Hand-over after the visit to a group of analytical and cell-culture laboratories.

They want a sterile, single-use 1 mL syringe with a Luer lock, to draw, measure and dispense small samples through needles and filters. They use 20 million a year and throw each away after one use, so it has to be a cheap product.

**Measuring**
- 1.0 mL within 5%, readable to 0.02 mL, with the liquid and any bubbles visible.
- At least 0.05 mL of extra draw past 1.0 mL, for clearing air.
- No more than 0.05 mL left inside when empty.

**Fits**
- Their syringe pumps are set to a 4.7 mm bore, and that stays.
- Male Luer lock to ISO 80369-7: tip 3.925 to 3.990 mm, 6% taper, at least 7.5 mm long, standing at least 2.1 mm past the lock. Lock thread right-hand, two starts, 5 mm lead, root 8.0 mm, crests 7.0 ±0.2 mm. The smallest hub lugs measure 7.78 mm across.
- Their packs take 110 mm length when empty and 20 mm width.

**Handling**
- At most 10 N to start the plunger and 5 N to keep it moving.
- Gloved fingers need 8 mm of room to start a draw from empty.
- A 15 N pull must not bring the plunger out.
- Users push hard on clogged filters: 50 N, at any filling, must not damage it.
- No leak at 3 bar. A locked needle must stand a 35 N pull.

**Environment**
- Water and ethanol samples, 5 to 40 °C, outside wiped with 70% ethanol.
- Sterilised once in its pack with ethylene oxide at up to 55 °C.
- No natural latex.

**Design reasoning**

**What the brief fixes**

1. **The pump sets the stroke.** A 4.7 mm bore has an area of π × 4.7²/4 = 17.35 mm², so 1.0 mL takes 1000/17.35 = 57.6 mm. A wider, shorter syringe would be stiffer, but the pumps would then deliver the wrong dose. Each 0.02 mL is 1.15 mm of travel, which the eye can read.

2. **The clogged filter is the worst load.** I check at 60 N, a fifth above the brief. That makes 60/17.35 = 3.5 N/mm², or 35 bar, in the barrel. The same force goes through the finger grip and along a slender rod.

**Three pieces**

3. **A separate soft stopper.** A plunger with its own plastic piston would save a piece. But polypropylene is stiff, so its lip would follow small variations in the bore less well. A rubbery stopper takes up moulding variation. I use a barrel, a rod and a stopper, with no glue.

4. **Materials.** Barrel and rod are medical polypropylene: cheap, resistant to ethanol and fit for 55 °C. The barrel's grade is clear, and the rod's is a stiff one of 1,800 N/mm². Polycarbonate would be clearer, but it costs more and can crack under stress in ethanol. The stopper is a latex-free medical TPE of 55 Shore A.

**A bore that measures**

5. **No draft in the bore.** Even 0.5° a side would widen it by 2 × 57.6 × tan 0.5° = 1.0 mm along the scale and ruin the dose. The bore is parallel, and the mould's long core pin must be supported at its tip.

6. **Wall.** The tube tapers from 6.6 to 6.4 mm outside, so the wall runs from 0.95 to 0.85 mm. Under the foremost tick 0.80 mm is left. At 60 N the mean hoop stress there is 3.5 × 4.7/(2 × 0.80) = 10 N/mm², about a third of the plastic's yield, or half of it at 40 °C.

7. **Scale.** There are 51 ticks, with a bold one each 0.1 mL. They are round-bottomed grooves 0.05 mm deep, and inked. Zero lies at the stopper's front edge when it is home.

8. **Little left behind.** The barrel's floor and the stopper's nose share a 20° slope, so they close on each other. What remains is the nozzle bore, 2.0 narrowing to 1.8 mm over 10.1 mm: about 29 mm³, or 0.029 mL.

**Sealing without stiffness**

9. **Two bands.** The front band is 5.1 mm across when free, 0.4 mm over the bore, and seals. The rear one is 4.9 mm and guides. The waist between them is 4.4 mm and does not rub. I estimate 2 N of glide with silicone oil, still to be tested.

10. **Snap socket.** The rod has a 2.0 mm neck and a 2.8 mm head, and the stopper's socket follows both. The throat stretches 0.8/2.0 = 40% over the head, which TPE takes and polypropylene would not. A 4.6 mm disc behind the stopper carries the push.

**A slender rod**

11. **Crossed ribs.** The shaft is a cross of 1.6 mm ribs, 4.2 mm across at the front and 4.3 mm at the rear. A solid 4.2 mm rod would have about 1.4 times the bending stiffness (15.3 against 10.8 mm⁴). It would also be 2.6 times as thick, and cooling time grows roughly with the square of thickness. At this volume and price the ribs win.

12. **Stiff when full.** At 1.0 mL, 68.3 mm of rod stands between mouth and pad. I take it as clamped at the mouth and steadied at the pad. Ribs of 1.2 mm (7.8 mm⁴) in a common grade of 1,300 N/mm² would bow at 2.05 × π² × 1300 × 7.8/68.3² = 44 N. At 40 °C polypropylene is about 30% softer, which would leave 31 N. So the ribs are 1.6 mm, in the stiff grade: that gives (1.6 × 4.2³ + 2.6 × 1.6³)/12 = 10.8 mm⁴ and 44 × 10.8/7.8 × 1800/1300 = 84 N at 1.0 mL, or 59 N at 40 °C, to be proved by a push on a full, warm syringe. It costs about 1.8 times the cooling time of 1.2 mm ribs. But at the rear stop, with 1.11 mL drawn, 74.7 mm stands out, and the rod bows at 84 × (68.3/74.7)² = 70 N, or 49 N at 40 °C. That misses the brief's 50 N, so the ribs must grow to 1.8 mm (12.3 mm⁴), which gives 56 N there.

**Keeping the plunger in**

13. **A ring in the bore.** A separate clip would add a piece and an assembly step. Instead an unbroken ring narrows the bore to 4.5 mm and catches the 4.6 mm disc. The disc meets it after 64.0 mm, 6.4 mm past the last tick.

14. **Tight limits.** The ring is held to +0.045/-0.03 mm and the disc to +0.055/-0.02 mm, so they always overlap by 0.035 to 0.185 mm on the diameter. The ring's crest has a 0.3 mm cylinder for a plug gauge. Its front face slopes 30° to hold the disc, and its rear ramp 4° to let it in. With a front face of 11° the smallest overlap might hold only 14 N, or 10 N at 40 °C. With a friction of 0.3 (16.7°) the 30° face multiplies the hold by tan 46.7°/tan 28° = 2, to 28 N, or 20 N at 40 °C, but the ring also grips the core pin twice as hard, so stripping must be tried.

**Grip and lock**

15. **Finger flange.** It is 18 mm wide and 1.8 mm thick, with two tapered wings that also stop the syringe rolling away. Each wing stands 5.7 mm out from the tube. With 30 N on the middle of each wing, the root of a 1.5 mm flange would see 30 × 2.85/(7.6 × 1.5²/6) = 30 N/mm². That is about yield. At 1.8 mm it sees 30 × 2.85/(7.6 × 1.8²/6) = 21 N/mm². If yield falls by 30% at 40 °C, as stiffness does, 21 N/mm² is also all that it bears there; the brief's 50 N makes 17.

16. **Luer lock.** The cone is 3.96 mm at its tip, 8.8 mm long and 2.2 mm proud of the collar. The collar is part of the barrel, 9.2 mm outside, with a 0.6 mm wall at the thread's roots. Crests at 7.0 mm catch the smallest lugs by 0.39 mm a side.

17. **The thread is unscrewed.** Even with crests at 7.2 mm, the standard's upper limit, a thread core pulled straight out would stretch the collar by 0.8/7.2 = 11%, more than I trust over a long run. So the mould unscrews the core at the 5 mm lead, and the crests can stand at 7.0 mm. That makes the mould dearer.

**Moulding 20 million sets**

- **Barrel:** injection moulded in many cavities, then inked. Two splits form the outside, because the tube is narrower than both collar and flange. One core carries the bore pin and another forms thread and cone, so no parting line crosses the sealing cone. The thread core unscrews while the flange's wings keep the barrel from turning. The ring strips off the pin with 0.2/4.5 = 4.4% stretch. A well in the collar's floor cores out the cone's root, yet about 1.8 mm remains there, as thick as the flange.
- **Rod:** injection moulded in two halves, parted through one pair of ribs. The other pair has 1° of draft. The gate is on the head's flat end.
- **Stopper:** injection moulded, parted at the foot of the rear band and gated on the nose, clear of the seal.
- **Bought in:** medical silicone oil, ink, and the packs.

**Putting it together**

1. Ink the scale and spray oil into the bore, 0.15 mg/cm².
2. Push the stopper onto the rod until it snaps behind the head.
3. Push the plunger into the mouth, nozzle open. A 5.3 mm lead-in gathers the bands. The 4° ramp takes tan 21°/tan 46.7° = 0.36 of the pull-out force: I estimate 29 to 43 N to pass the ring, and 54 to 80 N at the tightest limits. With its disc held square, the 79 mm shaft buckles near 63 N if its pad can tilt and near 123 N if it can't, so the ram must be flat and guided.
4. Test for leaks and glide, seal in the pack and sterilise.

**Against the brief**

| Target | Verdict |
|---|---|
| 1.0 mL within 5%, read to 0.02 mL | Met as drawn; a bore 0.05 mm off costs 2.1% |
| Liquid visible | Met, clear grade |
| Extra draw 0.05 mL | Met, 0.11 mL |
| Left inside, 0.05 mL | Met, 0.029 mL |
| 4.7 mm pump setting | Met |
| Luer lock sizes | Met as drawn; crests at 7.0 mm, held to ±0.1 mm |
| 110 mm long, 20 mm wide | Met, 97.9 and 18 mm |
| 10 N to start, 5 N to glide | To be tested |
| 8 mm for fingers | Met, 10.7 mm |
| Plunger stays in at 15 N | To be tested; estimate 28 to 42 N at the loosest limits, 20 to 30 N at 40 °C |
| 50 N at any filling | Missed at the rear stop at 40 °C, where the rod bows at 49 N; it needs the 1.8 mm ribs, then a test on a full, warm syringe. As drawn, with its pad steadied, the rod bows at 84 N at 1.0 mL, or 59 N at 40 °C. Tube holds; flange, stopper and needle lock to be tested |
| No leak at 3 bar | To be tested |
| 35 N on a locked needle | To be tested |
| Ethanol, 5 to 40 °C, ethylene oxide | Materials suit; to be tested |
| No natural latex | Met |
| Cheap | Not costed; three moulded pieces. The price of a set, moulds included, must be worked out before release |

The weak spots are the rod and the flange under a hard push on a full, warm syringe, and the ring's grip on its core pin.

I won't release it until the ribs are thickened, and that push and the stripping of the ring have been tried.

design.py (build123d, millimetres) builds the pieces and their assembly, and ends with product, the parts list, where each made piece names the folder of its shop programs. Its other words: bodies: what moves as one, the first standing still; joins: how the copies of a body hold; joints: a tree, each at 0 in the pose drawn; holds_by: the pair that keeps a setting, or hand, or load; stops: copies that meet at the end of a range; order: each copy with the way it comes from, and how far; show: about six seconds of the product at work; yearly: how many are made in a year; spec: the ratings, loads, sizes and flows of such a product; turn: leaves its place by turning; tolerances: datums, sizes and fits that matter, by piece.

FILE: design.py
"""Sterile 1 mL Luer lock syringe. Every piece lies along X, with x = 0 at the zero of the scale."""
from math import pi, radians, tan

from build123d import *


BLEND_R, EDGE_R, SMALL_R = 0.5, 0.25, 0.15

# Barrel
BORE = 4.7  # standard 1 mL syringe bore; it measures the dose, so it has no draft
MOUTH_X = -75.2
TUBE_D_REAR, TUBE_D_FRONT = 6.6, 6.4
FLANGE_SPAN, FLANGE_H, FLANGE_T = 18, 8.4, 1.8
FLANGE_FLAT, FLANGE_END, FLANGE_FLAT_R, FLANGE_END_R = 4, 4, 8, 1.5
SHOULDER_X, SHOULDER_L, COLLAR_D = 1.6, 1, 9.2
LEAD_IN_D, LEAD_IN_L = 5.3, 1  # takes the stopper's bands
RING_X, RING_L, RING_FACE = -70.85, 1.8, 0.173  # retaining ring, unbroken all round the bore: a short face stops the rod's disc, a long ramp lets it in
RING_BORE = 4.5  # within 5% of the bore, so that it strips off the core pin
RING_LAND = 0.3  # the ring's crest is a short cylinder that a plug gauge can try
FLOOR_SLOPE = tan(radians(20))  # barrel floor and stopper nose
PISTON_AREA = pi * BORE**2 / 4
FLANGE_X = MOUTH_X + FLANGE_T
COLLAR_REAR_X = SHOULDER_X + SHOULDER_L
LAND_X = RING_X - RING_FACE

# Male Luer lock, ISO 80369-7: a 6% cone in a collar with a right-hand, two-start thread
TIP_X, LUER_TIP_D, LUER_TAPER, LUER_L, LUER_PROUD = 10.6, 3.96, 0.06, 8.8, 2.2
THREAD_D, THREAD_PITCH, THREAD_STARTS, THREAD_CREST_W, THREAD_FLANK = 8, 2.5, 2, 0.4, 25
THREAD_CREST_D = 7  # the middle of the standard's 7.0 +/- 0.2; the thread's core is unscrewed
COLLAR_MOUTH_D = 8.4  # a 45 degree lead-in runs from here down to the crests
WELL_D, WELL_DEPTH = 5.1, 1.5  # the collar's floor follows the shoulder and cores out the cone's root
NOZZLE_BORE_ROOT, NOZZLE_BORE_TIP = 2, 1.8
COLLAR_X = TIP_X - LUER_PROUD
CONE_ROOT_X = TIP_X - LUER_L
THREAD_LEAD = THREAD_PITCH * THREAD_STARTS

# Graduation: a fine tick each 0.02 mL, a bold one each 0.1 mL. The dose is read by the ticks, so they are part of the
# syringe's job: they are engraved, without their numbers, as faint round-bottomed lines in the smooth tube, and inked
SCALE_L = 1000 / PISTON_AREA
DIVISIONS, BOLD_EVERY, TICK_DEPTH = 50, 5, 0.05
TICK_MID = 75  # degrees round the tube, from +Y toward +Z
FINE_TICK, BOLD_TICK = (0.4, 55), (0.6, 75)  # width, degrees of arc

# Stopper
STOPPER_L, FRONT_BAND_L, WAIST_L, REAR_BAND_L = 5.9, 0.8, 3.2, 1.4
FRONT_BAND_D, REAR_BAND_D, WAIST_D = 5.1, 4.9, 4.4  # free sizes; the front band seals, the rear one guides
SOCKET_LEAD_IN = 0.5
NOSE_FLAT_D, GATE_POCKET = 1, 0.15  # the pocket clears the rod's gate mark
NOSE_X = FLOOR_SLOPE * (BORE - NOSE_FLAT_D) / 2

# Plunger rod
PAD_X, PAD_D, PAD_T, PAD_RIM_T, PAD_CROWN = -87.3, 8.8, 1.4, 1, 0.1
RIB_SPAN_REAR, RIB_SPAN_FRONT, RIB_T, RIB_DRAFT = 4.3, 4.2, 1.6, 1
DISC_D, DISC_T = 4.6, 1  # backs the stopper, and meets the retaining ring
NECK_D, NECK_L = 2, 2.5  # backs the rear band
HEAD_D, HEAD_TIP_D, HEAD_L, HEAD_LAND = 2.8, 1.6, 3, 1.9  # holds the stopper; its cone opens the socket
DISC_X = -STOPPER_L - DISC_T
HEAD_X = -STOPPER_L + NECK_L

AXIS_Z = COLLAR_D / 2
ROD_TURN = 15
TRAVEL = DISC_X - RING_X + RING_FACE * (BORE - DISC_D) / (BORE - RING_BORE)

# Limits on diameters, under and over: the disc always catches on the ring, and the thread's crests stay within the standard
RING_LIMITS, DISC_LIMITS, CREST_LIMITS = [-0.03, 0.045], [-0.02, 0.055], [-0.1, 0.1]


def corners(sketch, *points):
    """The vertices of a sketch that lie at these points."""
    return [sketch.vertices().sort_by_distance((*p, 0))[0] for p in points]


def tube_at(x):
    """The point of the tube's outline at x."""
    return x, (TUBE_D_REAR + (TUBE_D_FRONT - TUBE_D_REAR) * (x - FLANGE_X) / (SHOULDER_X - FLANGE_X)) / 2


def lock_thread():
    """The ridges inside the collar, rooted in its wall, from its floor to its rim."""
    root_r = (THREAD_D + COLLAR_D) / 4
    root_w = THREAD_CREST_W + 2 * (root_r - THREAD_CREST_D / 2) * tan(radians(THREAD_FLANK))
    with BuildPart() as turn:
        with BuildLine() as path:
            Helix(THREAD_LEAD, THREAD_LEAD, root_r)
        with BuildSketch(Plane.XZ):
            Polygon((root_r, root_w / 2), (root_r - root_w / 2 / tan(radians(THREAD_FLANK)), 0), (root_r, -root_w / 2), align=None)
        sweep(path=path.line, is_frenet=True)
    with BuildPart() as thread:
        with Locations([Plane.YZ.offset(k * THREAD_LEAD) for k in range(2)]):
            with PolarLocations(0, THREAD_STARTS):
                add(turn.part)
        split(bisect_by=Plane.YZ.offset(COLLAR_REAR_X), keep=Keep.TOP)
        split(bisect_by=Plane.YZ.offset(COLLAR_X - SMALL_R), keep=Keep.BOTTOM)
        with BuildSketch(Plane.YZ):
            Circle(THREAD_CREST_D / 2)
        extrude(amount=COLLAR_X, mode=Mode.SUBTRACT)
    return thread.part


def make_barrel():
    with BuildPart() as barrel:
        # Finger flange: two like tapered wings with rounded corners, between flats that keep the syringe from rolling
        wing_root, wing_end = (FLANGE_FLAT / 2, FLANGE_H / 2), (FLANGE_SPAN / 2, FLANGE_END / 2)
        with BuildSketch(Plane.YZ.offset(MOUTH_X)) as flange:
            Polygon((0, 0), (FLANGE_SPAN / 2, 0), wing_end, wing_root, (0, FLANGE_H / 2), align=None)
            fillet(corners(flange, wing_root), FLANGE_FLAT_R)
            fillet(corners(flange, wing_end), FLANGE_END_R)
            mirror(about=Plane.XZ)
            mirror(about=Plane.YZ)
        extrude(amount=FLANGE_T)
        fillet(barrel.faces().filter_by(Axis.X).edges(), EDGE_R)

        # Luer cone, collar, shoulder and tube
        tip, rim = (TIP_X, LUER_TIP_D / 2), (COLLAR_X, COLLAR_D / 2)
        well = (CONE_ROOT_X, (LUER_TIP_D + LUER_TAPER * LUER_L) / 2), (CONE_ROOT_X, WELL_D / 2), (CONE_ROOT_X + WELL_DEPTH, THREAD_D / 2)
        shoulder = (COLLAR_REAR_X, COLLAR_D / 2), tube_at(SHOULDER_X)
        with BuildSketch() as outline:
            Polygon((FLANGE_X, 0), (TIP_X, 0), tip, *well, (COLLAR_X, THREAD_D / 2), rim, *shoulder, tube_at(FLANGE_X), align=None)
            fillet(corners(outline, *shoulder), BLEND_R)
            fillet(corners(outline, tip, rim), EDGE_R)
            fillet(corners(outline, *well), SMALL_R)
        revolve(axis=Axis.X)
        fillet(barrel.edges().filter_by(GeomType.CIRCLE).sort_by_distance((FLANGE_X, 0, 0))[0], BLEND_R)
        add(lock_thread())

        # Lead-in across the collar's mouth and the starts of the thread
        foot_x = COLLAR_X - (COLLAR_MOUTH_D - THREAD_CREST_D) / 2 - EDGE_R
        with BuildSketch():
            Polygon((COLLAR_X, COLLAR_MOUTH_D / 2), (foot_x, THREAD_CREST_D / 2 - EDGE_R), (COLLAR_X, THREAD_CREST_D / 2 - EDGE_R), align=None)
        revolve(axis=Axis.X, mode=Mode.SUBTRACT)

        # Nozzle, floor, bore and lead-in
        with BuildSketch():
            Polygon((MOUTH_X, 0), (TIP_X, 0), (TIP_X, NOZZLE_BORE_TIP / 2),
                    (FLOOR_SLOPE * (BORE - NOZZLE_BORE_ROOT) / 2, NOZZLE_BORE_ROOT / 2), (0, BORE / 2),
                    (MOUTH_X + LEAD_IN_L, BORE / 2), (MOUTH_X, LEAD_IN_D / 2), align=None)
        revolve(axis=Axis.X, mode=Mode.SUBTRACT)

        # Retaining ring
        with BuildSketch():
            Polygon((RING_X, BORE / 2), (RING_X - RING_L, BORE / 2), (LAND_X - RING_LAND, RING_BORE / 2), (LAND_X, RING_BORE / 2), align=None)
        revolve(axis=Axis.X)

        # Graduation
        marks = [tube_at(-k * SCALE_L / DIVISIONS) for k in range(DIVISIONS + 1)]
        bold = marks[::BOLD_EVERY]
        fine = [mark for mark in marks if mark not in bold]
        for places, (width, arc) in ((fine, FINE_TICK), (bold, BOLD_TICK)):
            root_r = width**2 / (8 * TICK_DEPTH) + TICK_DEPTH / 2
            with BuildSketch(Plane.XY.rotated((TICK_MID - arc / 2, 0, 0))):
                with Locations([(x, y + root_r - TICK_DEPTH) for x, y in places]):
                    Circle(root_r)
            revolve(axis=Axis.X, revolution_arc=arc, mode=Mode.SUBTRACT)
    return barrel.part


def head_outline():
    """Half section of the rod's head, from its tip to the neck; the stopper's socket follows it."""
    return [(HEAD_X + HEAD_L, HEAD_TIP_D / 2), (HEAD_X + HEAD_LAND, HEAD_D / 2), (HEAD_X, HEAD_D / 2), (HEAD_X, NECK_D / 2)]


def make_rod():
    shaft_x = PAD_X + PAD_T
    with BuildPart() as rod:
        # Head, neck, disc, tapered shaft and thumb pad
        head, neck_root, pad_root = head_outline(), (-STOPPER_L, NECK_D / 2), (shaft_x, RIB_SPAN_REAR / 2)
        rim = (PAD_X + PAD_CROWN + PAD_RIM_T, PAD_D / 2), (PAD_X + PAD_CROWN, PAD_D / 2)
        with BuildSketch() as outline:
            Polygon((PAD_X, 0), (HEAD_X + HEAD_L, 0), *head, neck_root, (-STOPPER_L, DISC_D / 2), (DISC_X, DISC_D / 2),
                    (DISC_X, RIB_SPAN_FRONT / 2), pad_root, *rim, align=None)
            fillet(corners(outline, pad_root, *rim), BLEND_R)
            fillet(corners(outline, *head[1:], neck_root), SMALL_R)
        revolve(axis=Axis.X)

        # Four flutes leave a cross of ribs, and vent the bore behind the stopper
        with BuildPart(mode=Mode.SUBTRACT) as flutes:
            with BuildSketch(Plane.XY.offset(RIB_SPAN_REAR / 2 + BLEND_R)):
                with Locations((shaft_x, RIB_T / 2)):
                    Rectangle(DISC_X - shaft_x, RIB_SPAN_REAR, align=Align.MIN)
            extrude(amount=-(RIB_SPAN_REAR - RIB_T) / 2 - BLEND_R, taper=RIB_DRAFT)
            fillet(flutes.edges().filter_by(Axis.X).group_by(Axis.Z)[0].sort_by(Axis.Y)[0], EDGE_R)
            mirror(about=Plane.XZ)
            mirror(about=Plane.XY)
    return rod.part


def band_outline(x, length, d):
    """Half section of a band with 45 degree flanks; it is that long at the bore, from x rearward."""
    over, under = (d - BORE) / 2, (BORE - WAIST_D) / 2
    return [(x + under, WAIST_D / 2), (x - over, d / 2), (x - length + over, d / 2), (x - length - under, WAIST_D / 2)]


def make_stopper():
    pocket_x = HEAD_X + HEAD_L + GATE_POCKET
    bands = band_outline(0, FRONT_BAND_L, FRONT_BAND_D)[1:] + band_outline(-FRONT_BAND_L - WAIST_L, REAR_BAND_L, REAR_BAND_D)
    mouth = (-STOPPER_L, NECK_D / 2 + SOCKET_LEAD_IN), (-STOPPER_L + SOCKET_LEAD_IN, NECK_D / 2)
    socket = head_outline()[::-1]
    with BuildPart() as stopper:
        with BuildSketch() as outline:
            Polygon((NOSE_X, 0), (NOSE_X, NOSE_FLAT_D / 2), (0, BORE / 2), *bands, (-STOPPER_L, WAIST_D / 2),
                    *mouth, *socket, (pocket_x, HEAD_TIP_D / 2), (pocket_x, 0), align=None)
            fillet(corners(outline, *bands), EDGE_R)
            fillet(corners(outline, *socket[:-1]), SMALL_R)
        revolve(axis=Axis.X)
    return stopper.part


if __name__ == "__main__":
    on_axis = Location((0, 0, AXIS_Z))
    assembly = Compound(children=[
        on_axis * make_barrel(),  # Barrel-1
        on_axis * Rot(ROD_TURN, 0, 0) * make_rod(),  # Plunger rod-1
        on_axis * make_stopper(),  # Stopper-1
    ])

# Handling: places, forces in N, torques in N mm
STROKE = "plunger.slide"
SEAL, REAR_STOP = ["Stopper-1", "Barrel-1"], ["Plunger rod-1", "Barrel-1"]
BREAKAWAY, GLIDE, HOME, THUMB, LOCK_TORQUE, LOCK_TURN = 4, 2, 10, 60, 100, 180
BLOCKED_BAR = 10 * THUMB / PISTON_AREA  # what the thumb makes against a blocked tip
OIL = {"with": "medical silicone oil, 12500 cSt", "how": "sprayed into the bore", "mg_per_cm2": 0.15}
DOSE = SCALE_L - 3
BY_PAD = {"joint": STROKE, "grip": "Plunger rod-1", "at": [PAD_X + PAD_T / 2, 0, AXIS_Z], "hold": "Barrel-1", "source": "worked"}
BY_TUBE = {"grip": "Barrel-1", "at": [-SCALE_L, 0, AXIS_Z]}
BY_HUB = {"mate": "luer female lock", **BY_TUBE, "by": ["wedging cones", "lugs on the thread"], "source": "usual Luer lock torques"}

product = {
    "name": "Sterile 1 mL Luer lock syringe",
    "yearly": 20_000_000,
    "pieces": {
        "Barrel": {"folder": "barrel", "material": "PP medical", "finish": "clear"},
        "Plunger rod": {"folder": "plunger_rod", "material": "PP medical", "finish": "white plastic"},  # natural, translucent resin of a stiff grade, 1800 N/mm2
        "Stopper": {"folder": "stopper", "material": "TPE", "finish": "black rubber"},  # latex-free medical grade, 55 Shore A
    },
    "bodies": {"barrel": ["Barrel-1"], "plunger": ["Plunger rod-1", "Stopper-1"]},
    "joins": [["Stopper-1", "Plunger rod-1", "snap"]],
    # The rod spins without end; a pull of 80 to 120 N takes its disc past the retaining ring and the plunger out
    "joints": [{"name": "plunger", "type": "turn-slide", "on": "barrel", "moves": "plunger", "at": [0, 0, AXIS_Z], "axis": [-1, 0, 0],
                "range": {"slide": [0, TRAVEL], "turn": [-180, 180]}, "holds_by": SEAL}],
    "stops": [{"joint": STROKE, "at": 0, "between": SEAL}, {"joint": STROKE, "at": TRAVEL, "between": REAR_STOP}],
    "order": [{"put": ["Barrel-1"], "lubricate": OIL},
              {"group": "plunger", "steps": [{"put": ["Plunger rod-1"]}, {"put": ["Stopper-1"], "from": [1, 0, 0], "travel": 8}]},
              {"put": ["@plunger"], "from": [-1, 0, 0], "travel": 80}],  # the disc snaps past the retaining ring
    "tolerances": {"Barrel": {"features": [{"at": [LAND_X - RING_LAND / 2, RING_BORE / 2, 0], "size": RING_LIMITS},
                                           {"at": [THREAD_LEAD, THREAD_CREST_D / 2, 0], "size": CREST_LIMITS}]},
                   "Plunger rod": {"features": [{"at": [DISC_X + DISC_T / 2, DISC_D / 2, 0], "size": DISC_LIMITS}]}},
    "show": [{"move": {STROKE: SCALE_L}, "seconds": 2.5}, {"move": {STROKE: DOSE}, "seconds": 1}, {"move": {STROKE: 0}, "seconds": 2.5}],
    "spec": {
        "size": [TIP_X - PAD_X, FLANGE_SPAN, COLLAR_D], "grams": 2.4,
        "mates": [["Barrel-1", "luer male lock"]],
        "wetted": ["Barrel-1", "Stopper-1"], "meets": ["water", "ethanol"], "range_c": [5, 40], "bar": 3,
        "flows": [{"of": "water", "bar": 3, "in": [TIP_X - 1, 0, AXIS_Z], "out": [-1, 0, AXIS_Z], "open": {STROKE: SCALE_L}, "bore": NOZZLE_BORE_TIP}],
        # Drawn to 1 mL and steadied at its pad, the rod bows at about 84 N, or 59 N at 40 C
        "loads": [{"in": "Barrel-1", "bar": BLOCKED_BAR}, {"joint": STROKE, "newtons": THUMB}],
        "acts": [
            {"act": "lift", "mate": "bench", **BY_TUBE, "from": 0, "to": 50, "by": ["weight"], "source": "worked", "curve": [[0, 0], [1, 0.02], [50, 0.02]]},
            {"act": "syringe plunger: free the stopper", **BY_PAD, "from": 0, "to": 3, "by": [SEAL],
             "curve": [[0, 0], [0.3, BREAKAWAY], [1, GLIDE], [3, GLIDE]]},
            {"act": "luer lock on", **BY_HUB, "from": 0, "to": LOCK_TURN,
             "curve": [[0, 2], [LOCK_TURN - 45, 5], [LOCK_TURN, LOCK_TORQUE]]},
            {"act": "syringe plunger: draw", **BY_PAD, "from": 0, "to": SCALE_L, "by": [SEAL],
             "curve": [[0, 0], [0.3, BREAKAWAY], [1, GLIDE], [SCALE_L, GLIDE]]},
            {"act": "syringe plunger: clear air and set the dose", **BY_PAD, "from": SCALE_L, "to": DOSE, "by": [SEAL],
             "curve": [[SCALE_L, 0], [SCALE_L - 0.3, BREAKAWAY], [SCALE_L - 1, GLIDE], [DOSE, GLIDE]]},
            {"act": "syringe plunger: expel", **BY_PAD, "from": DOSE, "to": 0, "by": [SEAL],
             "curve": [[DOSE, 0], [DOSE - 0.3, BREAKAWAY], [DOSE - 1, GLIDE], [0.3, GLIDE], [0, HOME]]},
            {"act": "pull to the rear stop", **BY_PAD, "from": SCALE_L, "to": TRAVEL, "by": [SEAL, REAR_STOP],
             "curve": [[SCALE_L, GLIDE], [TRAVEL - 0.2, GLIDE], [TRAVEL, HOME]]},
            {"act": "luer lock off", **BY_HUB, "from": LOCK_TURN, "to": 0,
             "curve": [[LOCK_TURN, 0], [LOCK_TURN - 5, 0.6 * LOCK_TORQUE], [LOCK_TURN - 45, 5], [0, 2]]},
        ],
    },
}
